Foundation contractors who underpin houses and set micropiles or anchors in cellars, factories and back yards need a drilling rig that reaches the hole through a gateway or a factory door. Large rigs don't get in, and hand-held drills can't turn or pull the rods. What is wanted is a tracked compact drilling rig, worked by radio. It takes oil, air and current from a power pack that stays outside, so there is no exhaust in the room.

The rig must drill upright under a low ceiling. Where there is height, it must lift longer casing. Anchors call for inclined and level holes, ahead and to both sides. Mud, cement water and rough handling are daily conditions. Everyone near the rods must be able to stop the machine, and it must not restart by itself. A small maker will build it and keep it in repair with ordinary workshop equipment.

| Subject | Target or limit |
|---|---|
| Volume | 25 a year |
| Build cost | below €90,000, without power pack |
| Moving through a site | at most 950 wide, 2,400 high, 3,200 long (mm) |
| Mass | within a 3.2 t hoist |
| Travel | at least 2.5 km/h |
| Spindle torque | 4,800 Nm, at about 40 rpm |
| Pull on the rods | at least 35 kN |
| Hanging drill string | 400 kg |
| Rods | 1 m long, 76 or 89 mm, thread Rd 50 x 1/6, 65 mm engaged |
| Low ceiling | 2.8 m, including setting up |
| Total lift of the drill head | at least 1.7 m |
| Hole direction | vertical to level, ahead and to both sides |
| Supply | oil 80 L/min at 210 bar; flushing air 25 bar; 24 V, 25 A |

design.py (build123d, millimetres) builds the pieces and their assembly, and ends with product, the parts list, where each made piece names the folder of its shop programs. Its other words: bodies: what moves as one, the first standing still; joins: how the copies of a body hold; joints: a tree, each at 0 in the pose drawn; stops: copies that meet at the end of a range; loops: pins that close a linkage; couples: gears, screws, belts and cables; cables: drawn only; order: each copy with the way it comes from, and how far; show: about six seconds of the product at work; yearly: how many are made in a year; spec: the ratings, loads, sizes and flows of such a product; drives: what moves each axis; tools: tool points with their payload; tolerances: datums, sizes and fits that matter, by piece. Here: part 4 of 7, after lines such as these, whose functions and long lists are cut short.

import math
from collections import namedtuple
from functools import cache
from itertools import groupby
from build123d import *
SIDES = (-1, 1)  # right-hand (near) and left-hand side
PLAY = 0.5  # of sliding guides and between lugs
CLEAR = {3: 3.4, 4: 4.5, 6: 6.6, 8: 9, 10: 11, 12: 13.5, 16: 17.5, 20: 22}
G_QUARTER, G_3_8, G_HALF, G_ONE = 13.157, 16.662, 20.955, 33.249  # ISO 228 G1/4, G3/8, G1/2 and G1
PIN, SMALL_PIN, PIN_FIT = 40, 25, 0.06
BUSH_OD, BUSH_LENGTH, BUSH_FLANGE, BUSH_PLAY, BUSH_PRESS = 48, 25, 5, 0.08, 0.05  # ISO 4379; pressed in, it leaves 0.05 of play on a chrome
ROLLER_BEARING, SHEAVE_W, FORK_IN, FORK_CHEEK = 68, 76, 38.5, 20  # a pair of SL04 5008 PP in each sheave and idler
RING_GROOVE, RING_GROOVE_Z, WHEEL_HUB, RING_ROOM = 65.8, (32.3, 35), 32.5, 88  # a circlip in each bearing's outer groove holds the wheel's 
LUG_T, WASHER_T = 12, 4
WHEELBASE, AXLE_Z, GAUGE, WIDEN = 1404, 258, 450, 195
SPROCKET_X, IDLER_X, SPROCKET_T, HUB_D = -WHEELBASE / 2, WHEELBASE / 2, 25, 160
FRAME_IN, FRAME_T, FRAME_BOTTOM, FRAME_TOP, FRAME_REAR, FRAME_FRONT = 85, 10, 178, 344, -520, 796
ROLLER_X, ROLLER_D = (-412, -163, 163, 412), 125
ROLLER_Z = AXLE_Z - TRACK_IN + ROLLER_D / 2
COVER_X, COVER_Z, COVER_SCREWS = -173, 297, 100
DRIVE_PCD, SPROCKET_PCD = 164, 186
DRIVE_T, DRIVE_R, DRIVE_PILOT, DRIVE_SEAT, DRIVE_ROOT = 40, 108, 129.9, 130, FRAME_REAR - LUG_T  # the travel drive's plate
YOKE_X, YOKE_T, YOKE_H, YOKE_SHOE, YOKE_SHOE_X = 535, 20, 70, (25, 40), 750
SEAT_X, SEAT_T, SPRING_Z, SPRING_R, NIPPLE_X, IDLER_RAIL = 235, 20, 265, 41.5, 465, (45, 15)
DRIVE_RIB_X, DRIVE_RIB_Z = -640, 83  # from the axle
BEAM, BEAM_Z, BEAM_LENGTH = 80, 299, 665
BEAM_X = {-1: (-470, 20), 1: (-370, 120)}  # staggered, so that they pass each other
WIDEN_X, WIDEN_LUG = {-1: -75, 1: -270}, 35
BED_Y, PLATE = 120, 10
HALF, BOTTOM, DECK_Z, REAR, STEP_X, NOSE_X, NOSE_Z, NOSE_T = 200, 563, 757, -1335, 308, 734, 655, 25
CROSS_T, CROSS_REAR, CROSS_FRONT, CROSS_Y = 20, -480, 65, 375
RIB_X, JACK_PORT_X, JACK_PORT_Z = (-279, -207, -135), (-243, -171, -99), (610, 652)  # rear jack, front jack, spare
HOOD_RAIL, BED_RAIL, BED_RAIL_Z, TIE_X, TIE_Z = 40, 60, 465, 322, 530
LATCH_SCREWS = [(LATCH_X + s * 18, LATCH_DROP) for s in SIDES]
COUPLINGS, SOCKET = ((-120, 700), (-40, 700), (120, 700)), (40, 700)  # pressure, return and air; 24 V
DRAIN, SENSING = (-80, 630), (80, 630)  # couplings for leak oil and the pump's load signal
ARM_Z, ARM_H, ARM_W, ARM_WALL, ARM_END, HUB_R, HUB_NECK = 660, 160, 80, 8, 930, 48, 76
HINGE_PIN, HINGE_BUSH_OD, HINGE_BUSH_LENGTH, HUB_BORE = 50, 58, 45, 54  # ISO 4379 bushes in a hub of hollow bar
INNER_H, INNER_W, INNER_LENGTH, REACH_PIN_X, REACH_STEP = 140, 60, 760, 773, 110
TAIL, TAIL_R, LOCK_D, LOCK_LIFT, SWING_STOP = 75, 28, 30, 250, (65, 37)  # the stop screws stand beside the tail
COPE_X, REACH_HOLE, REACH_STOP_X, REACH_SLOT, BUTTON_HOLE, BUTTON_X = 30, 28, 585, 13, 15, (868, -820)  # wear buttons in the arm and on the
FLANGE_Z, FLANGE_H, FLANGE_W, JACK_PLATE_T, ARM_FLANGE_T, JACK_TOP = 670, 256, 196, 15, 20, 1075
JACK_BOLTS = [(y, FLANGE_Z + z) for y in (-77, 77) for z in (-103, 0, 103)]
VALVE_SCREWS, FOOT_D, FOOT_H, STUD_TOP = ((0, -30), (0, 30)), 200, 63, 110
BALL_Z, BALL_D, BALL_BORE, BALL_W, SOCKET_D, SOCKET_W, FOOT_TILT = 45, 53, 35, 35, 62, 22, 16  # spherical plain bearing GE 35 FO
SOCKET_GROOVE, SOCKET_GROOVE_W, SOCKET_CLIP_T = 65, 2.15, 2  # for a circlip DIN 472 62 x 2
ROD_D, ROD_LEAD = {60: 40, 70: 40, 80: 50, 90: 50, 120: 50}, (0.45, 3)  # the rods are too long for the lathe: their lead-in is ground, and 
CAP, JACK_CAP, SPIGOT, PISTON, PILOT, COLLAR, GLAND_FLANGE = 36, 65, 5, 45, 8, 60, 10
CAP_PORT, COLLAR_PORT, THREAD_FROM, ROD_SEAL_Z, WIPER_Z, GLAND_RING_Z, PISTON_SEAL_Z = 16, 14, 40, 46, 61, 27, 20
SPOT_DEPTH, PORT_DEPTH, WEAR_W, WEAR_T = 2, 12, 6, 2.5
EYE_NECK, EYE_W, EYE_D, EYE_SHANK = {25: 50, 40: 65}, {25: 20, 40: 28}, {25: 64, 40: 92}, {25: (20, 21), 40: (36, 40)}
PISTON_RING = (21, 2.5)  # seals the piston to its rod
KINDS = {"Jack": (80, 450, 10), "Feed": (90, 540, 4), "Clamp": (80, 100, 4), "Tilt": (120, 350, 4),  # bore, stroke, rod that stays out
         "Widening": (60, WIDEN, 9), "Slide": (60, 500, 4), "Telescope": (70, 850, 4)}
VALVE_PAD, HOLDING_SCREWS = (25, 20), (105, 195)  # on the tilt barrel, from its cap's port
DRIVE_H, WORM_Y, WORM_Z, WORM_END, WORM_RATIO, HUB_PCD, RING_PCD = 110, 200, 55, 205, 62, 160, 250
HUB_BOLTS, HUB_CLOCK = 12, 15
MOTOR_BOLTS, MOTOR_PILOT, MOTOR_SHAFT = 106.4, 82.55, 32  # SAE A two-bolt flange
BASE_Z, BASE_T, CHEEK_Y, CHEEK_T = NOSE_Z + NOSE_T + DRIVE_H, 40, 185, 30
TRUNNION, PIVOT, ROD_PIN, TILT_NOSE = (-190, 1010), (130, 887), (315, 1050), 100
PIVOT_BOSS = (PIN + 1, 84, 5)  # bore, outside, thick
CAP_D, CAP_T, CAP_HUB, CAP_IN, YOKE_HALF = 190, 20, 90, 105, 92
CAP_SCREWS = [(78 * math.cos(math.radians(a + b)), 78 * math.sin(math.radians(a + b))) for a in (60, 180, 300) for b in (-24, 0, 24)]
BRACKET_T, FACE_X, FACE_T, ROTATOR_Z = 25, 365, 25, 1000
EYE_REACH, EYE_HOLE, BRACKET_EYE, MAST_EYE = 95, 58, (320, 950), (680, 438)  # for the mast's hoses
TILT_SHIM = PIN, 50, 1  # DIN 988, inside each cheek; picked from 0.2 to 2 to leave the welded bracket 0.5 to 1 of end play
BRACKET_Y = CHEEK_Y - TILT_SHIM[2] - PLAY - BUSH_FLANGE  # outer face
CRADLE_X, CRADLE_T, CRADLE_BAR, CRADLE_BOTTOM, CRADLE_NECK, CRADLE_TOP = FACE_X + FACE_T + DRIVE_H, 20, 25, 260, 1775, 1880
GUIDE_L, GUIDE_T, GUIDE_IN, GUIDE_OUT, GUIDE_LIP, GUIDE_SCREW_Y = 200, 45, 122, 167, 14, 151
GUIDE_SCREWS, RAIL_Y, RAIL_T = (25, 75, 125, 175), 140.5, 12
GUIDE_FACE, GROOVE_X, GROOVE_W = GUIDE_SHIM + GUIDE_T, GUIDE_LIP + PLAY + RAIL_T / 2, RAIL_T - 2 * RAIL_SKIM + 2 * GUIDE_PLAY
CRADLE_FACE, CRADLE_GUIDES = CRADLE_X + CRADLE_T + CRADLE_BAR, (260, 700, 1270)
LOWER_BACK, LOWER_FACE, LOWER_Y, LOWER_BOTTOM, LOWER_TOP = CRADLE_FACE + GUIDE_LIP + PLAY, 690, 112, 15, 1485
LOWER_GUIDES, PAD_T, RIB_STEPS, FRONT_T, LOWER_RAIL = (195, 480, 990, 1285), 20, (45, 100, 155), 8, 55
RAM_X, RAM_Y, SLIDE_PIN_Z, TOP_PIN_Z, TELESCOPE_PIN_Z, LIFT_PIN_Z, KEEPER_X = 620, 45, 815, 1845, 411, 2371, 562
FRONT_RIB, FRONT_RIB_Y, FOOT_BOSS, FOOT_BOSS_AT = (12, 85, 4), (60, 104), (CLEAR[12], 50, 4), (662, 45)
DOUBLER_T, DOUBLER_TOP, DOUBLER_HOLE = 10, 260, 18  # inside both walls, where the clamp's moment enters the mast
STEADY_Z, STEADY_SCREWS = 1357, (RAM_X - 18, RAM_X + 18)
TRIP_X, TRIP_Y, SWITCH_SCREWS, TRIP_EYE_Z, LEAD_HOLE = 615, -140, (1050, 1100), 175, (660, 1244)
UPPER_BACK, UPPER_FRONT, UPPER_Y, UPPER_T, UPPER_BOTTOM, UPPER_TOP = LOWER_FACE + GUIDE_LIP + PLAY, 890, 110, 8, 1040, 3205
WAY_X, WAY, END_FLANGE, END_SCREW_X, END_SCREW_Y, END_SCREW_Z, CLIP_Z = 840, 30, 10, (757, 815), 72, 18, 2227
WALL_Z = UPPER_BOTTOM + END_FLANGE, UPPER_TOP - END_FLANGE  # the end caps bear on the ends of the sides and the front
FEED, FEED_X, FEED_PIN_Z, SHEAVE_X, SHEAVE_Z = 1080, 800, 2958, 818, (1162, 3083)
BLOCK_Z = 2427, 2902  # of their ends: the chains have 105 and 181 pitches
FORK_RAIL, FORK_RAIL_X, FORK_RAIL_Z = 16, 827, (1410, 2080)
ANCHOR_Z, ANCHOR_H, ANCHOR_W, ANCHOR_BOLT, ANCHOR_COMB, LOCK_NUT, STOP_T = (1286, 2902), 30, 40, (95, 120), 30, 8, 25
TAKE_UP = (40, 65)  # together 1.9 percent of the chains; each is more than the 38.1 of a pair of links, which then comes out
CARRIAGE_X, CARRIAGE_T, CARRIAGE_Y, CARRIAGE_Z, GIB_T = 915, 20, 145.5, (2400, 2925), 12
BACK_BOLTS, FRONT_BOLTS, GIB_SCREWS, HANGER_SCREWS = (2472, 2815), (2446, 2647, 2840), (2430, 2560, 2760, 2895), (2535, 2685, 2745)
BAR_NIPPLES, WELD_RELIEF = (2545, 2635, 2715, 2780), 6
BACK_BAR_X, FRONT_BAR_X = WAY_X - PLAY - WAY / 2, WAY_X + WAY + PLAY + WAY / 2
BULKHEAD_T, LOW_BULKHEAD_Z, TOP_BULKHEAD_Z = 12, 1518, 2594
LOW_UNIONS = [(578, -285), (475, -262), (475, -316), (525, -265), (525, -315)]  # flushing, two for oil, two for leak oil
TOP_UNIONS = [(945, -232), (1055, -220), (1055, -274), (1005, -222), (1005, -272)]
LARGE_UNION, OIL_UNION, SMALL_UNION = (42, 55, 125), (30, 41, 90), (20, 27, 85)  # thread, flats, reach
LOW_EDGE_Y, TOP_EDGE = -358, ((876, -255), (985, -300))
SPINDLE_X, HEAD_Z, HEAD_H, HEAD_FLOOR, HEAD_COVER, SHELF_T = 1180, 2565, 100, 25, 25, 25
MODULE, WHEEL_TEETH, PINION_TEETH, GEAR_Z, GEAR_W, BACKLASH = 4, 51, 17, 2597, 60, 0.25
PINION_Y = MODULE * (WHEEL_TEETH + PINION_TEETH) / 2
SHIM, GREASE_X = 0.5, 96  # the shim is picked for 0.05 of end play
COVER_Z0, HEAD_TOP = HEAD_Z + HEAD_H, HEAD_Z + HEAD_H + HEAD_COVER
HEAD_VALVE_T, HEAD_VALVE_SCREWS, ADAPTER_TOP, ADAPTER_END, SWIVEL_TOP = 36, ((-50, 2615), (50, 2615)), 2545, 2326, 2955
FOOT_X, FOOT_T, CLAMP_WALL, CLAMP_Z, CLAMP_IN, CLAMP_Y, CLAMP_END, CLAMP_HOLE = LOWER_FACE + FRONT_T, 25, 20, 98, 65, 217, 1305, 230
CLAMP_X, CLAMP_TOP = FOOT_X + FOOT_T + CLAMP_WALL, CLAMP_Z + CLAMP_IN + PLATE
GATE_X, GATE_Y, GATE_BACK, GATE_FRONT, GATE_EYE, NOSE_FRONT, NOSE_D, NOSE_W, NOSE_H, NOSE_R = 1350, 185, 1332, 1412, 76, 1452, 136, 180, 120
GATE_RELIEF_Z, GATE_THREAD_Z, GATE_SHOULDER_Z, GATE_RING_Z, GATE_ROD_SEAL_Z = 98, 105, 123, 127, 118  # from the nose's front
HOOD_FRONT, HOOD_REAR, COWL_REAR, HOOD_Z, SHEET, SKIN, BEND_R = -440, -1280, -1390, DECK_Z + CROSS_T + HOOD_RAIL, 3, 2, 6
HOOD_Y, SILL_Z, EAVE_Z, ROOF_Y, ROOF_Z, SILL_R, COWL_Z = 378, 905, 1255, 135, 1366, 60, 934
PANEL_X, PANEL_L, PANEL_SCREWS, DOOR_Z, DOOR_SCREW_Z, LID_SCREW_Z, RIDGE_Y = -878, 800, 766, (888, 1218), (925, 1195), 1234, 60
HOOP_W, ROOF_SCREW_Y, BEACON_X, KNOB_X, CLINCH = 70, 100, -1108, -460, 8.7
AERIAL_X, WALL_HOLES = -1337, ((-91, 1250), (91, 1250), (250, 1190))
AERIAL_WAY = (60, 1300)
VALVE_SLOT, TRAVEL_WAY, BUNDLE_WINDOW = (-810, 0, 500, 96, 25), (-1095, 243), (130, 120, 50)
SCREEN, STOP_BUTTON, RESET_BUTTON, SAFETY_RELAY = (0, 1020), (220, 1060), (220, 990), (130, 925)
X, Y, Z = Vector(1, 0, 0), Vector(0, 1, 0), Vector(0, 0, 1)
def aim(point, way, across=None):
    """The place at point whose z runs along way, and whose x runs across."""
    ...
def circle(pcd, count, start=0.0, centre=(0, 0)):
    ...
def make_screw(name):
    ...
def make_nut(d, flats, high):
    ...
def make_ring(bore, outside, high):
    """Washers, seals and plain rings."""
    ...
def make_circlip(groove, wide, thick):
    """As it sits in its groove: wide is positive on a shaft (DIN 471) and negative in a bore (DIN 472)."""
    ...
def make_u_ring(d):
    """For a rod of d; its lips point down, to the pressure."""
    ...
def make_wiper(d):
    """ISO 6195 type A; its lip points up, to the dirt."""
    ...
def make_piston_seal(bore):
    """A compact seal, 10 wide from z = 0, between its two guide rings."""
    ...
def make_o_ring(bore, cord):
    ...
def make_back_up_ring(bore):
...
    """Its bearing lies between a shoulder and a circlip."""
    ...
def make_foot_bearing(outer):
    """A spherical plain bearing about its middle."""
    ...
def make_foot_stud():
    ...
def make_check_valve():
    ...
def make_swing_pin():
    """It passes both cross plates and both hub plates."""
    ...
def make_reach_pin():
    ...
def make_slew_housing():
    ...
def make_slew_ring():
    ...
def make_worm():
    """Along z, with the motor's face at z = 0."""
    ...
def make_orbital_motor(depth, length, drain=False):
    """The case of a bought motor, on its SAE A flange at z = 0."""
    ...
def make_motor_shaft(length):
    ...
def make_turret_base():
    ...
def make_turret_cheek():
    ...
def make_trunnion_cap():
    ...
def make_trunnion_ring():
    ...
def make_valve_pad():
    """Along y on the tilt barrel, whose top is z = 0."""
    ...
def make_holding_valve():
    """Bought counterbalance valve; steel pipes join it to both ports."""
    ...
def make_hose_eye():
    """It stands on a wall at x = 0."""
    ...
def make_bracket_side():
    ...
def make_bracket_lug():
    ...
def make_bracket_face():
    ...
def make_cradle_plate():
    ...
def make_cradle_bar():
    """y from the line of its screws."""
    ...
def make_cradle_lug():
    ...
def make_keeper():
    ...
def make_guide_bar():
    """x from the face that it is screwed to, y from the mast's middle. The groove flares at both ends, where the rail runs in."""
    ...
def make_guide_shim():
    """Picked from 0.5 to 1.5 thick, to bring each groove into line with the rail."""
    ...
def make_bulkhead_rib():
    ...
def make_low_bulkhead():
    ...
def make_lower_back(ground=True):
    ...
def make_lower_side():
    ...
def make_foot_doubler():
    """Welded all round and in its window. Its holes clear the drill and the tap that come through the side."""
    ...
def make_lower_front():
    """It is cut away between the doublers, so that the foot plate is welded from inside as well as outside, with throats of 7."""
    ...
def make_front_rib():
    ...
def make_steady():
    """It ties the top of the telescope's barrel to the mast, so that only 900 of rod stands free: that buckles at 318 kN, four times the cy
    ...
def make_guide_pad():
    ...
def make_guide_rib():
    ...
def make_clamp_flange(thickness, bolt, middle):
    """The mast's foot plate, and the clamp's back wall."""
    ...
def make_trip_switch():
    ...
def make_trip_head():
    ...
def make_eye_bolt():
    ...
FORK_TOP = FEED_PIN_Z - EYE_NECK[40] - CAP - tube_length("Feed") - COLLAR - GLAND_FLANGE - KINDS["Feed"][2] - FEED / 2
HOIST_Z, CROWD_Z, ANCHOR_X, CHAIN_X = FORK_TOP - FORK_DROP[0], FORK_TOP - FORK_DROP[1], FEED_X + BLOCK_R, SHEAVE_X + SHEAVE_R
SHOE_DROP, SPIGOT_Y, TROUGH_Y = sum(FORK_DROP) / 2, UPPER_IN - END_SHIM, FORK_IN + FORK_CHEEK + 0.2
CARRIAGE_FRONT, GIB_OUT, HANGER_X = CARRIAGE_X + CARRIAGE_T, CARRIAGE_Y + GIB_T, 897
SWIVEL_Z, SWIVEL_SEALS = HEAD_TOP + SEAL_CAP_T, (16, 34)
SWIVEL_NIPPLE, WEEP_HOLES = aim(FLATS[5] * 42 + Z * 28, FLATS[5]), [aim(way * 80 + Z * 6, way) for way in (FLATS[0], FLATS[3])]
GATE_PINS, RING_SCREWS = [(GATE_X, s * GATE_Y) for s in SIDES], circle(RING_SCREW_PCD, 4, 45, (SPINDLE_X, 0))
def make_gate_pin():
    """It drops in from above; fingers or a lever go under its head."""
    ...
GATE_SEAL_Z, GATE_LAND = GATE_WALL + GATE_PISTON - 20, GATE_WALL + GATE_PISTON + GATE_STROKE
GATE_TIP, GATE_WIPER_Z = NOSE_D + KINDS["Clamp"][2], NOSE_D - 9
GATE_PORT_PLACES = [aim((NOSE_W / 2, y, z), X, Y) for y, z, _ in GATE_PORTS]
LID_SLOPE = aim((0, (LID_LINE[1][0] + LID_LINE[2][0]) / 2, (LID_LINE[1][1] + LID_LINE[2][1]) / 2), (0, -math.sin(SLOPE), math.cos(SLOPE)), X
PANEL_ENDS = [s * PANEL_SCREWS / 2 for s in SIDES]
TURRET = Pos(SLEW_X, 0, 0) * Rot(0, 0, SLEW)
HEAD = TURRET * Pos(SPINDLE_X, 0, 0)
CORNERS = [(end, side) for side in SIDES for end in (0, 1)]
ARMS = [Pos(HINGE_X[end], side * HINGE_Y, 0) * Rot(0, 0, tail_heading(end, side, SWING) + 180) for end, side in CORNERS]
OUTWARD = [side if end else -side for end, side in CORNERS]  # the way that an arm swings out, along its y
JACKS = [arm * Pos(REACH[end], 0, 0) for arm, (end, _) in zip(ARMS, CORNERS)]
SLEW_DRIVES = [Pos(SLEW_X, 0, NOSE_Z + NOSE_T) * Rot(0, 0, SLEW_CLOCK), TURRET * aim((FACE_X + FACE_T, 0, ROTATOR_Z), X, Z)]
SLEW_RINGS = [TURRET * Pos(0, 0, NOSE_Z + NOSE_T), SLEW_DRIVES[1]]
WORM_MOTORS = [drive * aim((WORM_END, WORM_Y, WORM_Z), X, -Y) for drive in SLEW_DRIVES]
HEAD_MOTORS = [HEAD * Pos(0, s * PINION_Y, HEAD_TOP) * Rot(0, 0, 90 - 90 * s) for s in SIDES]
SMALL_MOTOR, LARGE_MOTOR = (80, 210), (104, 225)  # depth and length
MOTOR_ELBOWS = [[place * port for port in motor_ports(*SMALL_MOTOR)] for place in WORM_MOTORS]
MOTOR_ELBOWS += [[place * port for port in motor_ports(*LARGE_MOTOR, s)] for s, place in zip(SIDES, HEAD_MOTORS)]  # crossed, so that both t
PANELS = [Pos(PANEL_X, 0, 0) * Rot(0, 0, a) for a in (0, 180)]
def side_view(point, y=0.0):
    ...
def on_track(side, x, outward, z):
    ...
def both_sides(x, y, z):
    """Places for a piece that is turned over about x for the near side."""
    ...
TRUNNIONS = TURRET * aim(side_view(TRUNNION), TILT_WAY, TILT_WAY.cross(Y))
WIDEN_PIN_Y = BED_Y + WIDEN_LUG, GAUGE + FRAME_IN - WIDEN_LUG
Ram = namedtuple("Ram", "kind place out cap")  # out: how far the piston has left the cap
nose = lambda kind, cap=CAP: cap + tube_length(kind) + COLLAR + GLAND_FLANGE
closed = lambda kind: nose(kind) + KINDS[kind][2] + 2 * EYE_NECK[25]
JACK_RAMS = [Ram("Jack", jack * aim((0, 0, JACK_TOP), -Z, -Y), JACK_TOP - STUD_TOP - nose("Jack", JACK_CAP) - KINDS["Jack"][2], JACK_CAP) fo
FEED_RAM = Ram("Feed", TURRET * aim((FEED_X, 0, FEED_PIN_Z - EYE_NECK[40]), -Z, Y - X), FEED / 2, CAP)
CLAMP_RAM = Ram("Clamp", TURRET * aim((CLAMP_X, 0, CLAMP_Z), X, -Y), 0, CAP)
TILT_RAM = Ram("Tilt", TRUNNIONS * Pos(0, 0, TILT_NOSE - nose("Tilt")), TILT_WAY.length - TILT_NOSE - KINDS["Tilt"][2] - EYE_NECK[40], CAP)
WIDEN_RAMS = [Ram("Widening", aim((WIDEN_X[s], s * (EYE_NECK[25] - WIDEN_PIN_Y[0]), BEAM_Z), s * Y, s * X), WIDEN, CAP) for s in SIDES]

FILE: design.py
SLIDE_RAM = Ram("Slide", TURRET * aim((RAM_X, -RAM_Y, SLIDE_PIN_Z + EYE_NECK[25]), Z, X), TOP_PIN_Z - SLIDE_PIN_Z - closed("Slide"), CAP)
TELESCOPE_RAM = Ram("Telescope", TURRET * aim((RAM_X, RAM_Y, TELESCOPE_PIN_Z + EYE_NECK[25]), Z, X), KINDS["Telescope"][1], CAP)
RAMS = {60: [*WIDEN_RAMS, SLIDE_RAM], 70: [TELESCOPE_RAM], 80: [*JACK_RAMS, CLAMP_RAM], 90: [FEED_RAM], 120: [TILT_RAM]}
ALL_RAMS, THIN_RAMS, THICK_RAMS = sum(RAMS.values(), []), RAMS[60] + RAMS[70], RAMS[80] + RAMS[90] + RAMS[120]
GATE_RAM = TURRET * aim((NOSE_FRONT, 0, CLAMP_Z), -X, Y)
JAWS = [TURRET * Pos(CLAMP_X + nose("Clamp") + KINDS["Clamp"][2], 0, CLAMP_Z), TURRET * Pos(NOSE_FRONT - GATE_TIP, 0, CLAMP_Z) * Rot(0, 0, 180)]


def at_barrel(ram):
    return ram.place * Pos(0, 0, ram.cap)


def at_collar(ram, z=0.0):
    return ram.place * Pos(0, 0, ram.cap + tube_length(ram.kind) + z)


def at_piston(ram, z=0.0):
    return ram.place * Pos(0, 0, ram.cap + SPIGOT + ram.out + z)


def at_rod_end(ram):
    return at_piston(ram, PISTON - PILOT + rod_length(ram.kind))


def at_port(ram, rod_side):
    bore = KINDS[ram.kind][0]
    return at_collar(ram) * port_place(bore, COLLAR_PORT) if rod_side else ram.place * port_place(bore, CAP_PORT)


PORTS = [(ram, rod_side) for ram in ALL_RAMS for rod_side in (0, 1) if ram is not FEED_RAM and (rod_side or ram.kind != "Jack")]
TILT_VALVE = at_port(TILT_RAM, 0) * Pos(0, 0, SPOT_DEPTH)
JACK_PORTS = [aim((x, side * HALF, z), side * Y) for side in SIDES for x in JACK_PORT_X for z in JACK_PORT_Z]

# Pins: the place of the head, whose z points away from the pin, or of a long pin's middle, and the grip
EYE_GAP = EYE_W[25] / 2 + PLAY + LUG_T / 2
SHORT_GRIP, SLIDE_GRIP, FORK_GRIP = 2 * EYE_GAP + LUG_T, LOWER_Y - RAM_Y + EYE_GAP + LUG_T / 2, 2 * (FORK_IN + FORK_CHEEK)
SHORT_PINS = [aim((WIDEN_X[s], s * y, BEAM_Z - SHORT_GRIP / 2), -Z) for s in SIDES for y in (-WIDEN_PIN_Y[0], WIDEN_PIN_Y[1])]
SHORT_PINS += [TURRET * aim((RAM_X, RAM_Y + SHORT_GRIP / 2, z), Y) for z in (TELESCOPE_PIN_Z, LIFT_PIN_Z)]
SLIDE_PIN = TURRET * aim((RAM_X, -LOWER_Y, SLIDE_PIN_Z), -Y)
FORK_PINS = [aim(on_track(s, IDLER_X, FORK_GRIP / 2, AXLE_Z), s * Y) for s in SIDES]
FORK_PINS += [TURRET * aim((x, -FORK_GRIP / 2, z), -Y) for x, z in ((SHEAVE_X, SHEAVE_Z[0]), (SHEAVE_X, SHEAVE_Z[1]), (FEED_X, FEED_PIN_Z), (FEED_X, CROWD_Z), (FEED_X, HOIST_Z))]
HINGE_GRIP, PIVOT_GRIP = DECK_Z - BOTTOM + 2 * CROSS_T, 2 * (CHEEK_Y + CHEEK_T + PIVOT_BOSS[2])
TOP_GRIP = GUIDE_OUT - RAM_Y + EYE_W[25] / 2 + CRADLE_T
LONG_PINS = [(arm * Pos(0, 0, ARM_Z), HINGE_GRIP) for arm in ARMS] + [(TURRET * aim(side_view(PIVOT), Y), PIVOT_GRIP), (TURRET * aim(side_view(ROD_PIN), Y), 2 * BRACKET_Y)]
SMALL_TAILS = [pin * aim((0, 0, -grip - PLAY), -Z) for pin, grip in [(p, SHORT_GRIP) for p in SHORT_PINS] + [(SLIDE_PIN, SLIDE_GRIP)]]
LARGE_TAILS = [pin * aim((0, 0, -FORK_GRIP - PLAY), -Z) for pin in FORK_PINS] + [pin * aim((0, 0, s * (grip + PLAY) / 2), s * Z) for pin, grip in LONG_PINS for s in SIDES] + [SLIDE_PIN]
FOOT_TAILS = [jack * aim((0, 0, BALL_Z - BALL_W / 2), -Z) for jack in JACKS]
SHEAVES = [TURRET * aim((x, 0, z), Y) for x, z in ((SHEAVE_X, SHEAVE_Z[0]), (SHEAVE_X, SHEAVE_Z[1]), (FEED_X, CROWD_Z), (FEED_X, HOIST_Z))]
IDLERS = [aim(on_track(s, IDLER_X, 0, AXLE_Z), Y) for s in SIDES]
ANCHOR_SEATS = [TURRET * aim((ANCHOR_X, 0, ANCHOR_Z[0] + ANCHOR_H), Z, X), TURRET * aim((ANCHOR_X, 0, ANCHOR_Z[1]), -Z, X)]
ANCHORS = [seat * Pos(0, 0, LOCK_NUT + take_up) for seat, take_up in zip(ANCHOR_SEATS, TAKE_UP)]
CHAIN_BLOCKS = [TURRET * Pos(0, 0, z) * Rot(180 * k, 0, 0) for k, z in enumerate(BLOCK_Z)]
END_CAPS = [TURRET * Pos(0, 0, z) * Rot(180 * k, 0, 0) for k, z in enumerate(WALL_Z)]
SHOES = [TURRET * aim((FORK_RAIL_X, s * (FORK_IN + FORK_CHEEK), FORK_TOP - SHOE_DROP), s * Y, X) for s in SIDES]
BAR_BOLTS = [TURRET * aim((x, s * GIB_OUT, z), s * Y) for s in SIDES for x, row in ((BACK_BAR_X, BACK_BOLTS), (FRONT_BAR_X, FRONT_BOLTS)) for z in row]
JACK_SEATS = [jack * aim((JACK_PLATE_T - JACK_BACK, y, z), X) for jack in JACKS for y, z in JACK_BOLTS]
AERIAL = Pos(AERIAL_X, 0, ROOF_Z)
GROMMETS = [Pos(TRAVEL_WAY[0], s * TRAVEL_WAY[1], HOOD_Z) for s in SIDES] + [aim((HOOD_REAR, *AERIAL_WAY), X)]
GUIDES = [place for x, heights in ((CRADLE_FACE, CRADLE_GUIDES), (LOWER_FACE, LOWER_GUIDES)) for z in heights for place in both_sides(x, 0, z + GUIDE_L / 2)]
RIBBED = [LOWER_GUIDES[k] for k in (0, 1, 3)]
UNIONS = [[TURRET * Pos(x, y, z + BULKHEAD_T) for x, y in row] for row, z in ((LOW_UNIONS, LOW_BULKHEAD_Z), (TOP_UNIONS, TOP_BULKHEAD_Z))]
HOSE_EYES = [TURRET * aim((BRACKET_EYE[0], BRACKET_Y, BRACKET_EYE[1]), Z, Y), TURRET * aim((MAST_EYE[0], LOWER_Y, MAST_EYE[1]), X, Y)]
TOP_WAY = (Vector(*TOP_EDGE[1]) - Vector(*TOP_EDGE[0])).normalized()
BULKHEAD_RIBS = [TURRET * Pos(455, LOW_EDGE_Y + FRONT_T / 2, LOW_BULKHEAD_Z), TURRET * aim((*TOP_EDGE[0], TOP_BULKHEAD_Z), Z, TOP_WAY) * Pos(15, FRONT_T / 2, 0)]
SEAL_CAPS = [HEAD * aim((0, 0, HEAD_Z), -Z, X), HEAD * Pos(0, 0, HEAD_TOP)]
BEARINGS = [HEAD * aim((0, 0, HEAD_Z + HEAD_FLOOR), -Z), HEAD * Pos(0, 0, COVER_Z0 - SHIM)]
PINION_PLACES = [HEAD * Pos(0, s * PINION_Y, 0) * Rot(0, 0, s * (90 / PINION_TEETH - 90)) for s in SIDES]  # the wheel's 51 teeth put its gaps a quarter pitch off the line of centres
ELBOW = HEAD * Pos(0, 0, SWIVEL_TOP) * Rot(0, 0, 208)
REAR_WALL_X = REAR + PLATE
LID_KNOBS = [panel * LID_SLOPE * Pos(0, 50, 0) for panel in PANELS]
BUTTONS = [aim((HOOD_REAR, *STOP_BUTTON), -X), Pos(BEACON_X, 0, ROOF_Z + SKIN), aim((HOOD_REAR, *RESET_BUTTON), -X)]
LID_SCREWS = [panel * at for panel in PANELS for x in PANEL_ENDS for at in (aim((x, -HOOD_Y - SKIN, LID_SCREW_Z), -Y), Pos(x, -ROOF_SCREW_Y, ROOF_Z + SKIN))]
KNOB_AT_LID = LID_SCREWS.pop(5)

# Screws and studs of M10 and over are grade 10.9, piston bolts 12.9; all but those of covers go in with threadlocker
SCREWS = {
    "Drive bolt": "ISO4762 M12x60", "Sprocket bolt": "ISO4762 M12x45", "Roller bolt": "ISO4017 M20x40", "Tensioner bolt": "ISO4017 M16x40", "Yoke bolt": "ISO4017 M16x40",
    "Cover screw": "ISO7380 M6x12", "Tie bolt": "ISO4762 M20x45", "Lock screw": "ISO4762 M8x16", "Pin screw": "ISO7380 M10x20", "Piston bolt": "ISO4762 M20x45",
    "Stop bolt": "ISO4762 M12x20", "Jack bolt": "ISO4762 M16x60", "Valve screw": "ISO4762 M8x45", "Foot bolt": "ISO7380 M10x20", "Hub bolt": "ISO4762 M16x110",
    "Turret bolt": "ISO4762 M16x70", "Cradle bolt": "ISO4762 M16x50", "Motor bolt": "ISO4762 M12x35", "Trunnion screw": "ISO4762 M12x45", "Guide screw": "ISO10642 M12x65",
    "Keeper screw": "ISO7380 M10x25", "Switch screw": "ISO4762 M6x50", "End screw": "ISO4762 M12x30", "Clip screw": "ISO10642 M8x25", "Block screw": "ISO4762 M12x40",
    "Bar bolt": "ISO4762 M16x45", "Gib screw": "ISO4762 M12x30", "Hanger screw": "ISO7380 M10x20", "Shelf bolt": "ISO4017 M20x55", "Head screw": "ISO4762 M10x40",
    "Seal cap screw": "ISO4762 M10x30", "Swivel screw": "ISO4762 M10x50", "Head valve screw": "ISO4762 M10x50", "Clamp bolt": "ISO4017 M20x45", "Clamp ram bolt": "ISO4017 M20x40",
    "Guide plate bolt": "ISO4017 M10x25", "Clamp valve screw": "ISO4762 M8x40", "Hood screw": "ISO4762 M8x16", "Panel screw": "ISO7380 M6x12", "Bank screw": "ISO4762 M8x20",
    "Wall screw": "ISO4762 M10x16", "Unit screw": "ISO7380 M6x10", "Board screw": "ISO4762 M3x8", "Box screw": "ISO4762 M4x16",
    "Reach stop": "ISO4762 M12x16", "Steady screw": "ISO4762 M10x20", "Holding valve screw": "ISO4762 M8x45", "Die screw": "ISO10642 M8x25",
    "Shoe screw": "ISO4762 M8x30", "Ring screw": "ISO7380 M8x20"}


def screws(name, places):
    return [place * make_screw(SCREWS[name]) for place in places]


if __name__ == "__main__":
    assembly = Compound(children=[
        make_floor(),  # Floor-1
        *[Pos(0, s * (HALF - PLATE / 2), 0) * make_chassis_side() for s in SIDES],  # Chassis side
        Pos(REAR_WALL_X, 0, 0) * make_chassis_wall(DECK_Z + PLATE, True),  # Rear wall-1
        Pos(STEP_X - PLATE, 0, 0) * make_chassis_wall(DECK_Z - PLATE),  # Step wall-1
        Pos(NOSE_X - PLATE, 0, 0) * make_chassis_wall(NOSE_Z),  # Nose wall-1
        make_deck(),  # Deck-1
        make_nose_plate(),  # Nose plate-1
        Pos(0, 0, BOTTOM - CROSS_T) * make_cross_plate(False),  # Lower cross plate-1
        Pos(0, 0, DECK_Z) * make_cross_plate(True),  # Upper cross plate-1
        *[Pos(x, 0, 0) * Rot(0, 0, 90 - 90 * s) * make_chassis_rib() for s in SIDES for x in RIB_X],  # Chassis rib
        *[Pos(0, s * (HALF - PLATE / 2), HOOD_Z - HOOD_RAIL / 2) * make_hood_rail() for s in SIDES],  # Hood rail
        Pos(0, PLATE / 2 - BED_Y, 0) * make_bed_side(-1),  # Right bed side-1
        Pos(0, BED_Y - PLATE / 2, 0) * make_bed_side(1),  # Left bed side-1
        *[Pos(x, 0, BEAM_Z) * make_sleeve() for s in SIDES for x in BEAM_X[s]],  # Sleeve
        *[Pos(0, s * (BED_Y + BED_RAIL / 2), BED_RAIL_Z) * make_bed_rail() for s in SIDES],  # Bed rail
        *[Pos(0, s * (BED_Y + BED_RAIL / 2), BED_RAIL_Z) * make_rail_cap() for s in SIDES],  # Rail cap
        *[aim((WIDEN_X[s], s * y, BEAM_Z + t * EYE_GAP), Z, -s * Y) * make_lug(WIDEN_LUG) for s in SIDES for y in (-WIDEN_PIN_Y[0], WIDEN_PIN_Y[1]) for t in SIDES],  # Widening lug
        *[aim((TIE_X, s * BED_Y, TIE_Z), s * Y) * make_ring(CLEAR[20], 50, 12) for s in SIDES],  # Tie washer
        *screws("Tie bolt", [aim((TIE_X, s * (BED_Y + 12), TIE_Z), s * Y) for s in SIDES]),  # Tie bolt
        *[aim((TIE_X, s * (BED_Y - PLATE), TIE_Z), -s * Y) * make_nut(20, 30, 18) for s in SIDES],  # Tie nut
        Pos(0, -HALF, 0) * make_shoot_bolt(),  # Transport lock-1
        *screws("Lock screw", [aim((x, -HALF - 6, z), -Y) for x, z in LATCH_SCREWS]),  # Lock screw
        aim((REAR_WALL_X, *COUPLINGS[0]), -X) * make_stud_fitting(G_ONE, 40, 46, 90),  # Quick coupling-1
        aim((REAR_WALL_X, *COUPLINGS[1]), -X) * make_stud_fitting(G_ONE, 40, 58, 90),  # Return coupling-1
        aim((REAR_WALL_X, *COUPLINGS[2]), -X) * make_stud_fitting(G_ONE, 40, 66, 60),  # Air coupling-1
        aim((REAR_WALL_X, *DRAIN), -X) * make_stud_fitting(G_HALF, 30, 38, 70),  # Drain coupling-1
        aim((REAR_WALL_X, *SENSING), -X) * make_stud_fitting(G_HALF, 30, 30, 60),  # Sensing coupling-1
        *[aim((REAR_WALL_X + PLATE, y, z), X) * make_nut(G_HALF, 30, 8) for y, z in (DRAIN, SENSING)],  # Small coupling nut
        *[place * make_wall_union() for place in JACK_PORTS],  # Wall union
        aim((REAR_WALL_X, *SOCKET), -X) * make_stud_fitting(G_ONE, 30, 48, 60),  # Supply socket-1
        *[aim((REAR_WALL_X + PLATE, y, z), X) * make_nut(G_ONE, 46, 10) for y, z in (*COUPLINGS, SOCKET)],  # Coupling nut

        *[Pos(on_track(s, 0, 0, AXLE_Z)) * make_track() for s in SIDES],  # Track
        *[Pos(on_track(s, 0, FRAME_IN + FRAME_T / 2, 0)) * make_outer_plate() for s in SIDES],  # Outer plate

        Pos(on_track(-1, 0, -FRAME_IN - FRAME_T / 2, 0)) * make_inner_plate(-1),  # Right inner plate-1
        Pos(on_track(1, 0, -FRAME_IN - FRAME_T / 2, 0)) * make_inner_plate(1),  # Left inner plate-1
        *[Pos(on_track(s, 0, -FRAME_IN - DRIVE_T / 2, 0)) * make_drive_plate() for s in SIDES],  # Drive plate
        *[Pos(on_track(s, 0, 0, 0)) * make_frame_top() for s in SIDES],  # Frame top
        *[Pos(on_track(s, 0, 0, AXLE_Z)) * Rot(90 - 90 * s, 0, 0) * make_frame_end() for s in SIDES],  # Frame end
        *[Pos(on_track(s, 0, 0, AXLE_Z + t * DRIVE_RIB_Z)) * Rot(90 - 90 * s, 0, 0) * make_drive_rib() for s in SIDES for t in SIDES],  # Drive rib
        *[Pos(on_track(s, 0, 0, 0)) * make_spring_seat() for s in SIDES],  # Spring seat
        *[Pos(on_track(s, x, FRAME_IN - BEAM_LENGTH / 2, BEAM_Z)) * Rot(0, 0, 90 - 90 * s) * make_cross_beam() for s in SIDES for x in BEAM_X[s]],  # Cross beam
        *[Pos(on_track(s, 0, t * (FRAME_IN - IDLER_RAIL[0] / 2), AXLE_Z + u * ((YOKE_H + IDLER_RAIL[1]) / 2 + PLAY))) * make_idler_rail() for s in SIDES for t in SIDES for u in SIDES],  # Idler rail
        *[Pos(on_track(s, x, FRAME_IN + FRAME_T + 4, ROLLER_Z)) * make_bolt_guard() for s in SIDES for x in ROLLER_X],  # Bolt guard
        *[Pos(on_track(s, COVER_X, FRAME_IN + FRAME_T + SKIN / 2, COVER_Z)) * make_access_cover() for s in SIDES],  # Access cover
        *screws("Cover screw", [aim(on_track(s, COVER_X + t * COVER_SCREWS / 2, FRAME_IN + FRAME_T + SKIN, COVER_Z), s * Y) for s in SIDES for t in SIDES]),  # Cover screw
        *[aim(on_track(s, SPROCKET_X, 0, AXLE_Z), s * Y, X) * make_travel_motor() for s in SIDES],  # Travel motor
        *[aim(on_track(s, SPROCKET_X, 0, AXLE_Z), s * Y, X) * make_travel_hub() for s in SIDES],  # Travel hub
        *[aim(on_track(s, SPROCKET_X, 0, AXLE_Z), s * Y, X) * make_sprocket() for s in SIDES],  # Sprocket
        *screws("Drive bolt", [aim(on_track(s, x, -FRAME_IN - DRIVE_T, z), -s * Y) for s in SIDES for x, z in circle(DRIVE_PCD, 6, 0, (SPROCKET_X, AXLE_Z))]),  # Drive bolt
        *screws("Sprocket bolt", [aim(on_track(s, x, SPROCKET_T / 2, z), s * Y) for s in SIDES for x, z in circle(SPROCKET_PCD, 6, 0, (SPROCKET_X, AXLE_Z))]),  # Sprocket bolt
        *[aim(on_track(s, x, 0, ROLLER_Z), Y) * make_roller_shaft() for s in SIDES for x in ROLLER_X],  # Roller shaft
        *[aim(on_track(s, x, 0, ROLLER_Z), Y) * make_roller() for s in SIDES for x in ROLLER_X],  # Roller
        *[aim(on_track(s, x, t * (FRAME_IN + FRAME_T), ROLLER_Z), s * t * Y) * make_ring(21, 37, 3) for s in SIDES for t in SIDES for x in ROLLER_X],  # Roller washer
        *screws("Roller bolt", [aim(on_track(s, x, t * (FRAME_IN + FRAME_T + 3), ROLLER_Z), s * t * Y) for s in SIDES for t in SIDES for x in ROLLER_X]),  # Roller bolt
        *[Pos(on_track(s, 0, 0, 0)) * make_yoke_back() for s in SIDES],  # Yoke back
        *[Pos(on_track(s, 0, t * (FORK_IN + FORK_CHEEK / 2), 0)) * make_yoke_arm() for s in SIDES for t in SIDES],  # Yoke arm
        *[aim(on_track(s, YOKE_SHOE_X, t * (FORK_IN + FORK_CHEEK), AXLE_Z), s * t * Y, X) * make_yoke_shoe() for s in SIDES for t in SIDES],  # Yoke shoe
        *[aim(on_track(s, SEAT_X, 0, SPRING_Z), X, -s * Y) * make_tensioner() for s in SIDES],  # Tensioner
        *screws("Tensioner bolt", [aim(on_track(s, SEAT_X - SEAT_T, 0, SPRING_Z), -X) for s in SIDES]),  # Tensioner bolt
        *screws("Yoke bolt", [aim(on_track(s, YOKE_X + YOKE_T, 0, SPRING_Z), X) for s in SIDES]),  # Yoke bolt
        *[place * make_idler() for place in IDLERS],  # Idler
        *[place * make_roller_bearing(True) for place in IDLERS + SHEAVES],  # Roller bearing
        *[place * make_roller_bearing(False) for place in IDLERS + SHEAVES],  # Bearing race
        *[place * aim((0, 0, s * WHEEL_HUB), s * Z) * make_circlip(RING_GROOVE, 6.5, RING_GROOVE_Z[1] - WHEEL_HUB) for place in IDLERS + SHEAVES for s in SIDES],  # Wheel circlip

        *[arm * aim((0, 0, z), t * Z) * make_bush(HINGE_PIN, HINGE_BUSH_OD, HINGE_BUSH_LENGTH) for arm in ARMS for t, z in zip(SIDES, (HUB_LOW, HUB_HIGH))],  # Hinge bush
        *[place * make_bush(PIN, BUSH_OD, BUSH_LENGTH) for place in
          [TURRET * aim(side_view(PIVOT, s * BRACKET_Y), s * Y) for s in SIDES] + [TURRET * aim(side_view(TRUNNION, s * CAP_IN), -s * Y) for s in SIDES]],  # Bush
        *[place * make_headed_pin(SMALL_PIN, SHORT_GRIP) for place in SHORT_PINS],  # Short pin
        SLIDE_PIN * Pos(0, 0, -(SLIDE_GRIP + PLAY) / 2) * make_long_pin(SMALL_PIN, SLIDE_GRIP),  # Slide pin-1
        *[place * make_headed_pin(PIN, FORK_GRIP) for place in FORK_PINS],  # Fork pin
        *[place * make_long_pin(HINGE_PIN, grip) for place, grip in LONG_PINS[:4]],  # Hinge pin
        LONG_PINS[4][0] * make_long_pin(PIN, PIVOT_GRIP),  # Tilt pin-1
        LONG_PINS[5][0] * make_long_pin(PIN, 2 * BRACKET_Y),  # Rod pin-1
        *[TURRET * Pos(x, y, CLAMP_TOP) * make_gate_pin() for x, y in GATE_PINS],  # Gate pin
        *[place * make_ring(CLEAR[10], 38, WASHER_T) for place in SMALL_TAILS + FOOT_TAILS],  # Small end washer
        *[place * make_ring(CLEAR[10], 56, WASHER_T) for place in LARGE_TAILS],  # Large end washer
        *screws("Pin screw", [place * Pos(0, 0, WASHER_T) for place in SMALL_TAILS + LARGE_TAILS]),  # Pin screw

        *[ram.place * make_cap(60) for ram in RAMS[60]],  # Cap 60
        *[ram.place * make_cap(80, JACK_CAP) for ram in JACK_RAMS],  # Jack cap
        TELESCOPE_RAM.place * make_cap(70),  # Cap 70-1
        CLAMP_RAM.place * make_cap(80),  # Cap 80-1
        FEED_RAM.place * make_cap(90),  # Cap 90-1
        TILT_RAM.place * make_cap(120),  # Cap 120-1
        *[at_barrel(ram) * make_barrel("Widening") for ram in WIDEN_RAMS],  # Widening barrel
        at_barrel(SLIDE_RAM) * make_barrel("Slide"),  # Slide barrel-1
        at_barrel(TELESCOPE_RAM) * make_barrel("Telescope"),  # Telescope barrel-1
        *[at_barrel(ram) * make_barrel("Jack") for ram in JACK_RAMS],  # Jack barrel
        at_barrel(FEED_RAM) * make_barrel("Feed"),  # Feed barrel-1
        at_barrel(CLAMP_RAM) * make_barrel("Clamp"),  # Clamp barrel-1
        at_barrel(TILT_RAM) * make_barrel("Tilt"),  # Tilt barrel-1
        *[at_piston(ram, PISTON - PILOT) * make_rod("Widening") for ram in WIDEN_RAMS],  # Widening rod
        at_piston(SLIDE_RAM, PISTON - PILOT) * make_rod("Slide"),  # Slide rod-1
        at_piston(TELESCOPE_RAM, PISTON - PILOT) * make_rod("Telescope"),  # Telescope rod-1
        *[at_piston(ram, PISTON - PILOT) * make_rod("Jack") for ram in JACK_RAMS],  # Jack rod
        at_piston(FEED_RAM, PISTON - PILOT) * make_rod("Feed"),  # Feed rod-1
        at_piston(CLAMP_RAM, PISTON - PILOT) * make_rod("Clamp"),  # Clamp rod-1
        at_piston(TILT_RAM, PISTON - PILOT) * make_rod("Tilt"),  # Tilt rod-1
        *[at_collar(ram) * make_collar(60) for ram in RAMS[60]],  # Collar 60
        at_collar(TELESCOPE_RAM) * make_collar(70),  # Collar 70-1
        *[at_collar(ram) * make_collar(80) for ram in RAMS[80]],  # Collar 80
        at_collar(FEED_RAM) * make_collar(90),  # Collar 90-1
        at_collar(TILT_RAM) * make_collar(120),  # Collar 120-1
        *[at_collar(ram) * make_gland(60) for ram in RAMS[60]],  # Gland 60
        at_collar(TELESCOPE_RAM) * make_gland(70),  # Gland 70-1
        *[at_collar(ram) * make_gland(80) for ram in RAMS[80]],  # Gland 80
        at_collar(FEED_RAM) * make_gland(90),  # Gland 90-1
        at_collar(TILT_RAM) * make_gland(120),  # Gland 120-1
        *[at_piston(ram) * make_piston(60) for ram in RAMS[60]],  # Piston 60
        at_piston(TELESCOPE_RAM) * make_piston(70),  # Piston 70-1
        *[at_piston(ram) * make_piston(80) for ram in RAMS[80]],  # Piston 80
        at_piston(FEED_RAM) * make_piston(90),  # Piston 90-1
        at_piston(TILT_RAM) * make_piston(120),  # Piston 120-1
        *[at_piston(ram, PISTON_SEAL_Z) * make_piston_seal(60) for ram in RAMS[60]],  # Piston seal 60
        at_piston(TELESCOPE_RAM, PISTON_SEAL_Z) * make_piston_seal(70),  # Piston seal 70-1
        *[place * make_piston_seal(80) for place in [at_piston(ram, PISTON_SEAL_Z) for ram in RAMS[80]] + [GATE_RAM * Pos(0, 0, GATE_SEAL_Z)]],  # Piston seal 80
        at_piston(FEED_RAM, PISTON_SEAL_Z) * make_piston_seal(90),  # Piston seal 90-1
        at_piston(TILT_RAM, PISTON_SEAL_Z) * make_piston_seal(120),  # Piston seal 120-1
        *[at_collar(ram, GLAND_RING_Z) * make_o_ring(55, 3) for ram in RAMS[60]],  # Gland ring 60
        at_collar(TELESCOPE_RAM, GLAND_RING_Z) * make_o_ring(65, 3),  # Gland ring 70-1
        *[at_collar(ram, GLAND_RING_Z) * make_o_ring(75, 3) for ram in RAMS[80]],  # Gland ring 80
        at_collar(FEED_RAM, GLAND_RING_Z) * make_o_ring(85, 3),  # Gland ring 90-1
        at_collar(TILT_RAM, GLAND_RING_Z) * make_o_ring(115, 3),  # Gland ring 120-1
        *[at_collar(ram, GLAND_RING_Z) * make_back_up_ring(60) for ram in RAMS[60]],  # Back-up ring 60
        at_collar(TELESCOPE_RAM, GLAND_RING_Z) * make_back_up_ring(70),  # Back-up ring 70-1
        *[at_collar(ram, GLAND_RING_Z) * make_back_up_ring(80) for ram in RAMS[80]],  # Back-up ring 80
        at_collar(FEED_RAM, GLAND_RING_Z) * make_back_up_ring(90),  # Back-up ring 90-1
        at_collar(TILT_RAM, GLAND_RING_Z) * make_back_up_ring(120),  # Back-up ring 120-1
        *[at_piston(ram, PISTON - PILOT - 0.4 * PISTON_RING[1]) * make_o_ring(*PISTON_RING) for ram in ALL_RAMS],  # Piston ring
        *[at_collar(ram, ROD_SEAL_Z + 0.3) * make_u_ring(ROD_D[60]) for ram in THIN_RAMS],  # Rod seal 40
        *[place * Pos(0, 0, 0.3) * make_u_ring(ROD_D[80]) for place in [at_collar(ram, ROD_SEAL_Z) for ram in THICK_RAMS] + [GATE_RAM * Pos(0, 0, GATE_ROD_SEAL_Z)]],  # Rod seal 50
        *[at_collar(ram, WIPER_Z) * make_wiper(ROD_D[60]) for ram in THIN_RAMS],  # Wiper 40
        *[place * make_wiper(ROD_D[80]) for place in [at_collar(ram, WIPER_Z) for ram in THICK_RAMS] + [GATE_RAM * Pos(0, 0, GATE_WIPER_Z)]],  # Wiper 50
        *screws("Piston bolt", [at_piston(ram, 21) * Rot(180, 0, 0) for ram in ALL_RAMS]),  # Piston bolt
        *[place * make_rod_end(25) for ram in THIN_RAMS for place in (ram.place * Rot(0, 180, 0), at_rod_end(ram))],  # Rod end 25
        at_rod_end(TILT_RAM) * make_rod_end(40),  # Rod end 40-1
        TURRET * Pos(FEED_X, 0, FEED_PIN_Z - EYE_NECK[40]) * make_rod_end(40, True),  # Cap eye-1
        *[place * make_banjo() for place in [at_port(*port) for port in PORTS] + [GATE_RAM * port for port in GATE_PORT_PLACES]],  # Banjo
        *[at_port(FEED_RAM, k) * make_banjo(G_3_8, 26, 22) for k in (0, 1)],  # Feed banjo
        TURRET * Pos(0, 0, STEADY_Z) * make_steady(),  # Steady-1
        *screws("Steady screw", [TURRET * aim((x, LOWER_Y, STEADY_Z), Y) for x in STEADY_SCREWS]),  # Steady screw

        *[arm * Pos(0, 0, ARM_Z) * make_arm_hub() for arm in ARMS],  # Arm hub
        *[arm * Pos(0, 0, z) * make_hub_plate() for arm in ARMS for z in (ARM_Z - ARM_H / 2 - LUG_T, ARM_Z + ARM_H / 2)],  # Hub plate
        *[arm * Pos(0, 0, ARM_Z) * make_arm_tube() for arm in ARMS],  # Arm tube
        *[arm * Pos(0, 0, ARM_Z) * make_arm_collar() for arm in ARMS],  # Arm collar
        *[arm * Pos(397, 0, ARM_Z + ARM_H / 2) * make_lifting_lug() for arm in ARMS],  # Lifting lug
        *screws("Stop bolt", [Pos(at + Z * BOTTOM) for corner in CORNERS for at in swing_stops(*corner)]),  # Stop bolt
        *screws("Reach stop", [arm * aim((REACH_STOP_X, 0, ARM_Z - ARM_H / 2), -Z) for arm in ARMS]),  # Reach stop
        *[place * make_wear_button() for arm, jack in zip(ARMS, JACKS)
          for place in (arm * Pos(BUTTON_X[0], 0, ARM_Z - ARM_H / 2 + ARM_WALL), jack * Pos(BUTTON_X[1], 0, ARM_Z + INNER_H / 2))],  # Wear button
        *[arm * Pos(-TAIL, 0, DECK_Z + CROSS_T) * Rot(0, 0, side * (70 if end else -70)) * make_swing_pin() for arm, (end, side) in zip(ARMS, CORNERS)],  # Swing pin
        *[arm * aim((REACH_PIN_X, out * ARM_W / 2, ARM_Z), out * Y, -X) * make_reach_pin() for arm, out in zip(ARMS, OUTWARD)],  # Reach pin
        *[jack * Pos(0, 0, ARM_Z) * make_inner_tube() for jack in JACKS],  # Inner tube
        *[jack * Pos(-JACK_BACK - ARM_FLANGE_T, 0, 0) * make_jack_flange(ARM_FLANGE_T) for jack in JACKS],  # Arm flange
        *[jack * Pos(-JACK_BACK, 0, 0) * make_jack_flange(JACK_PLATE_T) for jack in JACKS],  # Jack plate
        *[jack * Pos(0, 0, FLANGE_Z + t * 52) * Rot(a, 0, 0) * make_jack_gusset() for jack in JACKS for a in (0, 180) for t in SIDES],  # Jack gusset
        *[place * make_ring(17, 30, 3) for place in JACK_SEATS],  # Jack washer
        *screws("Jack bolt", [place * Pos(0, 0, 3) for place in JACK_SEATS]),  # Jack bolt
        *[jack * aim((-JACK_BACK - ARM_FLANGE_T, y, z), -X) * make_nut(16, 24, 14.8) for jack in JACKS for y, z in JACK_BOLTS],  # Jack nut
        *[jack * Pos(0, 0, JACK_TOP) * make_check_valve() for jack in JACKS],  # Check valve
        *screws("Valve screw", [jack * Pos(x, y, JACK_TOP + 30) for jack in JACKS for x, y in VALVE_SCREWS]),  # Valve screw
        *[jack * make_foot_stud() for jack in JACKS],  # Foot stud
        *[jack * make_foot() for jack in JACKS],  # Foot
        *[jack * Pos(0, 0, BALL_Z) * make_foot_bearing(True) for jack in JACKS],  # Foot socket
        *[jack * Pos(0, 0, BALL_Z) * make_foot_bearing(False) for jack in JACKS],  # Foot ball
        *[jack * Pos(0, 0, BALL_Z + SOCKET_W / 2) * make_circlip(SOCKET_GROOVE, -5.5, SOCKET_CLIP_T) for jack in JACKS],  # Foot circlip
        *screws("Foot bolt", [place * Pos(0, 0, WASHER_T) for place in FOOT_TAILS]),  # Foot bolt

        *[place * make_slew_housing() for place in SLEW_DRIVES],  # Slew housing
        *[place * make_slew_ring() for place in SLEW_RINGS],  # Slew ring
        *[place * make_worm() for place in WORM_MOTORS],  # Worm
        *[place * make_orbital_motor(*SMALL_MOTOR) for place in WORM_MOTORS],  # Worm motor
        *[place * make_motor_shaft(51) for place in WORM_MOTORS],  # Worm motor shaft
        *screws("Motor bolt", [place * Pos(s * MOTOR_BOLTS / 2, 0, 16) for place in WORM_MOTORS + HEAD_MOTORS for s in SIDES]),  # Motor bolt
        *[place * make_motor_elbow() for pair in MOTOR_ELBOWS for place in pair],  # Motor elbow
        *[place * Pos(x, y, 85) * make_ring(17, 30, 3) for place in SLEW_DRIVES for x, y in circle(HUB_PCD, HUB_BOLTS, HUB_CLOCK)],  # Hub washer
        *screws("Hub bolt", [place * Pos(x, y, 88) for place in SLEW_DRIVES for x, y in circle(HUB_PCD, HUB_BOLTS, HUB_CLOCK)]),  # Hub bolt
        TURRET * make_turret_base(),  # Turret base-1
        *[TURRET * Pos(0, s * (CHEEK_Y + CHEEK_T / 2), 0) * make_turret_cheek() for s in SIDES],  # Turret cheek
        *[TURRET * aim(side_view(PIVOT, s * (CHEEK_Y + CHEEK_T)), s * Y) * make_ring(*PIVOT_BOSS) for s in SIDES],  # Pivot boss
        *[TURRET * aim(side_view(PIVOT, s * CHEEK_Y), -s * Y) * make_ring(*TILT_SHIM) for s in SIDES],  # Tilt shim
        *screws("Turret bolt", [TURRET * Pos(x, y, BASE_Z + BASE_T) for x, y in circle(RING_PCD, 8, 22.5)]),  # Turret bolt
        *[TURRET * aim(side_view(TRUNNION, s * (CHEEK_Y + CHEEK_T)), s * Y, X) * make_trunnion_cap() for s in SIDES],  # Trunnion cap
        *[TURRET * aim(side_view(TRUNNION, s * (CHEEK_Y + CHEEK_T + CAP_T)), s * Y) * make_stud_fitting(10, 8, 17, 12) for s in SIDES],  # Grease nipple
        *screws("Trunnion screw", [TURRET * aim(side_view(TRUNNION, s * (CHEEK_Y + CHEEK_T + CAP_T)) + Vector(x, 0, z), s * Y) for s in SIDES for x, z in CAP_SCREWS]),  # Trunnion screw
        TRUNNIONS * make_trunnion_ring(),  # Trunnion ring-1
        TILT_VALVE * make_valve_pad(),  # Valve pad-1
        TILT_VALVE * make_holding_valve(),  # Holding valve-1
        *screws("Holding valve screw", [TILT_VALVE * Pos(0, y, VALVE_PAD[1] + 34) for y in HOLDING_SCREWS]),  # Holding valve screw
        *[place * make_hose_eye() for place in HOSE_EYES],  # Hose eye
        TURRET * make_bracket_face(),  # Bracket face-1
        *[TURRET * Pos(0, s * (BRACKET_Y - BRACKET_T / 2), 0) * make_bracket_side() for s in SIDES],  # Bracket side
        *[TURRET * Pos(0, s * (EYE_W[40] / 2 + PLAY + BRACKET_T / 2), 0) * make_bracket_lug() for s in SIDES],  # Bracket lug

        TURRET * make_cradle_plate(),  # Cradle plate-1
        *[TURRET * Pos(0, s * GUIDE_SCREW_Y, 0) * make_cradle_bar() for s in SIDES],  # Cradle bar
        *[TURRET * Pos(0, y, 0) * make_cradle_lug() for y in [s * (EYE_W[25] / 2 + PLAY + CRADLE_T / 2) - RAM_Y for s in SIDES] + [s * (GUIDE_OUT - CRADLE_T / 2) for s in SIDES]],  # Cradle lug
        TURRET * make_low_bulkhead(),  # Low bulkhead-1

        *[place * make_bulkhead_rib() for place in BULKHEAD_RIBS],  # Bulkhead rib
        *screws("Cradle bolt", [SLEW_RINGS[1] * Pos(x, y, DRIVE_H + CRADLE_T) for x, y in circle(RING_PCD, 8, 22.5)]),  # Cradle bolt
        TURRET * aim((RAM_X, (TOP_GRIP + PLAY) / 2 - GUIDE_OUT, TOP_PIN_Z), Y) * make_long_pin(SMALL_PIN, TOP_GRIP),  # Top pin-1
        TURRET * Pos(0, -GUIDE_OUT - FRONT_T / 2, 0) * make_keeper(),  # Keeper-1
        *screws("Keeper screw", [TURRET * aim((x, -GUIDE_OUT - FRONT_T, TOP_PIN_Z), -Y) for x in (RAM_X, KEEPER_X)]),  # Keeper screw
        *[place * make_guide_bar() for place in GUIDES],  # Guide bar
        *[place * make_guide_shim() for place in GUIDES],  # Guide shim
        *screws("Guide screw", [place * aim((GUIDE_FACE, GUIDE_SCREW_Y, z - GUIDE_L / 2), X) for place in GUIDES for z in GUIDE_SCREWS]),  # Guide screw
        *[place * make_stud_fitting(6, 6, 9, 12) for place in [guide * aim((GROOVE_X, GUIDE_OUT, 0), Y) for guide in GUIDES]
          + [TURRET * aim((BACK_BAR_X - WAY / 2, s * (CARRIAGE_Y + UPPER_Y + PLAY) / 2, z), -X) for s in SIDES for z in BAR_NIPPLES] + [HEAD * Pos(0, 0, SWIVEL_Z) * SWIVEL_NIPPLE]],  # Small nipple
        *[row[0] * make_union(*LARGE_UNION) for row in UNIONS],  # Large union
        *[place * make_union(*OIL_UNION) for row in UNIONS for place in row[1:3]],  # Oil union
        *[place * make_union(*SMALL_UNION) for row in UNIONS for place in row[3:]],  # Small union
        *[row[0] * aim((0, 0, -BULKHEAD_T), -Z) * make_nut(*LARGE_UNION[:2], 16) for row in UNIONS],  # Large union nut
        *[place * aim((0, 0, -BULKHEAD_T), -Z, X) * make_nut(*OIL_UNION[:2], 12) for row in UNIONS for place in row[1:3]],  # Oil union nut
        *[place * aim((0, 0, -BULKHEAD_T), -Z) * make_nut(20, 30, 10) for row in UNIONS for place in row[3:]],  # Small union nut

        TURRET * make_lower_back(),  # Lower back-1
        *[TURRET * Pos(0, s * (LOWER_Y - PLATE / 2), 0) * make_lower_side() for s in SIDES],  # Lower side
        *[TURRET * Pos(0, s * (LOWER_Y - PLATE - DOUBLER_T / 2), 0) * make_foot_doubler() for s in SIDES],  # Foot doubler
        TURRET * make_lower_front(),  # Lower front-1
        *[TURRET * Pos(0, s * y, SLIDE_PIN_Z) * make_front_rib() for s in SIDES for y in FRONT_RIB_Y],  # Front rib
        *[TURRET * aim(side_view(FOOT_BOSS_AT, s * LOWER_Y), s * Y) * make_ring(*FOOT_BOSS) for s in SIDES],  # Foot boss
        *[TURRET * aim((RAM_X, s * RAM_Y + t * EYE_GAP, z), Y, X) * make_lug(RAM_X - LOWER_BACK - RAIL_T, (-48, 90)) for s, z in zip(SIDES, (SLIDE_PIN_Z, TELESCOPE_PIN_Z)) for t in SIDES],  # Mast lug
        *[place * make_guide_pad() for z in LOWER_GUIDES for place in both_sides(0, 0, z + GUIDE_L / 2)],  # Guide pad
        *[place * make_guide_rib() for z in RIBBED for dz in RIB_STEPS for place in both_sides(0, 0, z + dz)],  # Guide rib
        TURRET * Pos(FOOT_X, 0, 0) * make_clamp_flange(FOOT_T, CLEAR[20], 50),  # Foot plate-1
        TURRET * make_trip_switch(),  # Trip switch-1
        TURRET * make_trip_head(),  # Trip head-1
        *screws("Switch screw", [TURRET * aim((TRIP_X, -LOWER_Y - 40, z), -Y) for z in SWITCH_SCREWS]),  # Switch screw
        TURRET * aim((TRIP_X, -LOWER_Y, TRIP_EYE_Z), -Y, Z) * make_eye_bolt(),  # Eye bolt-1
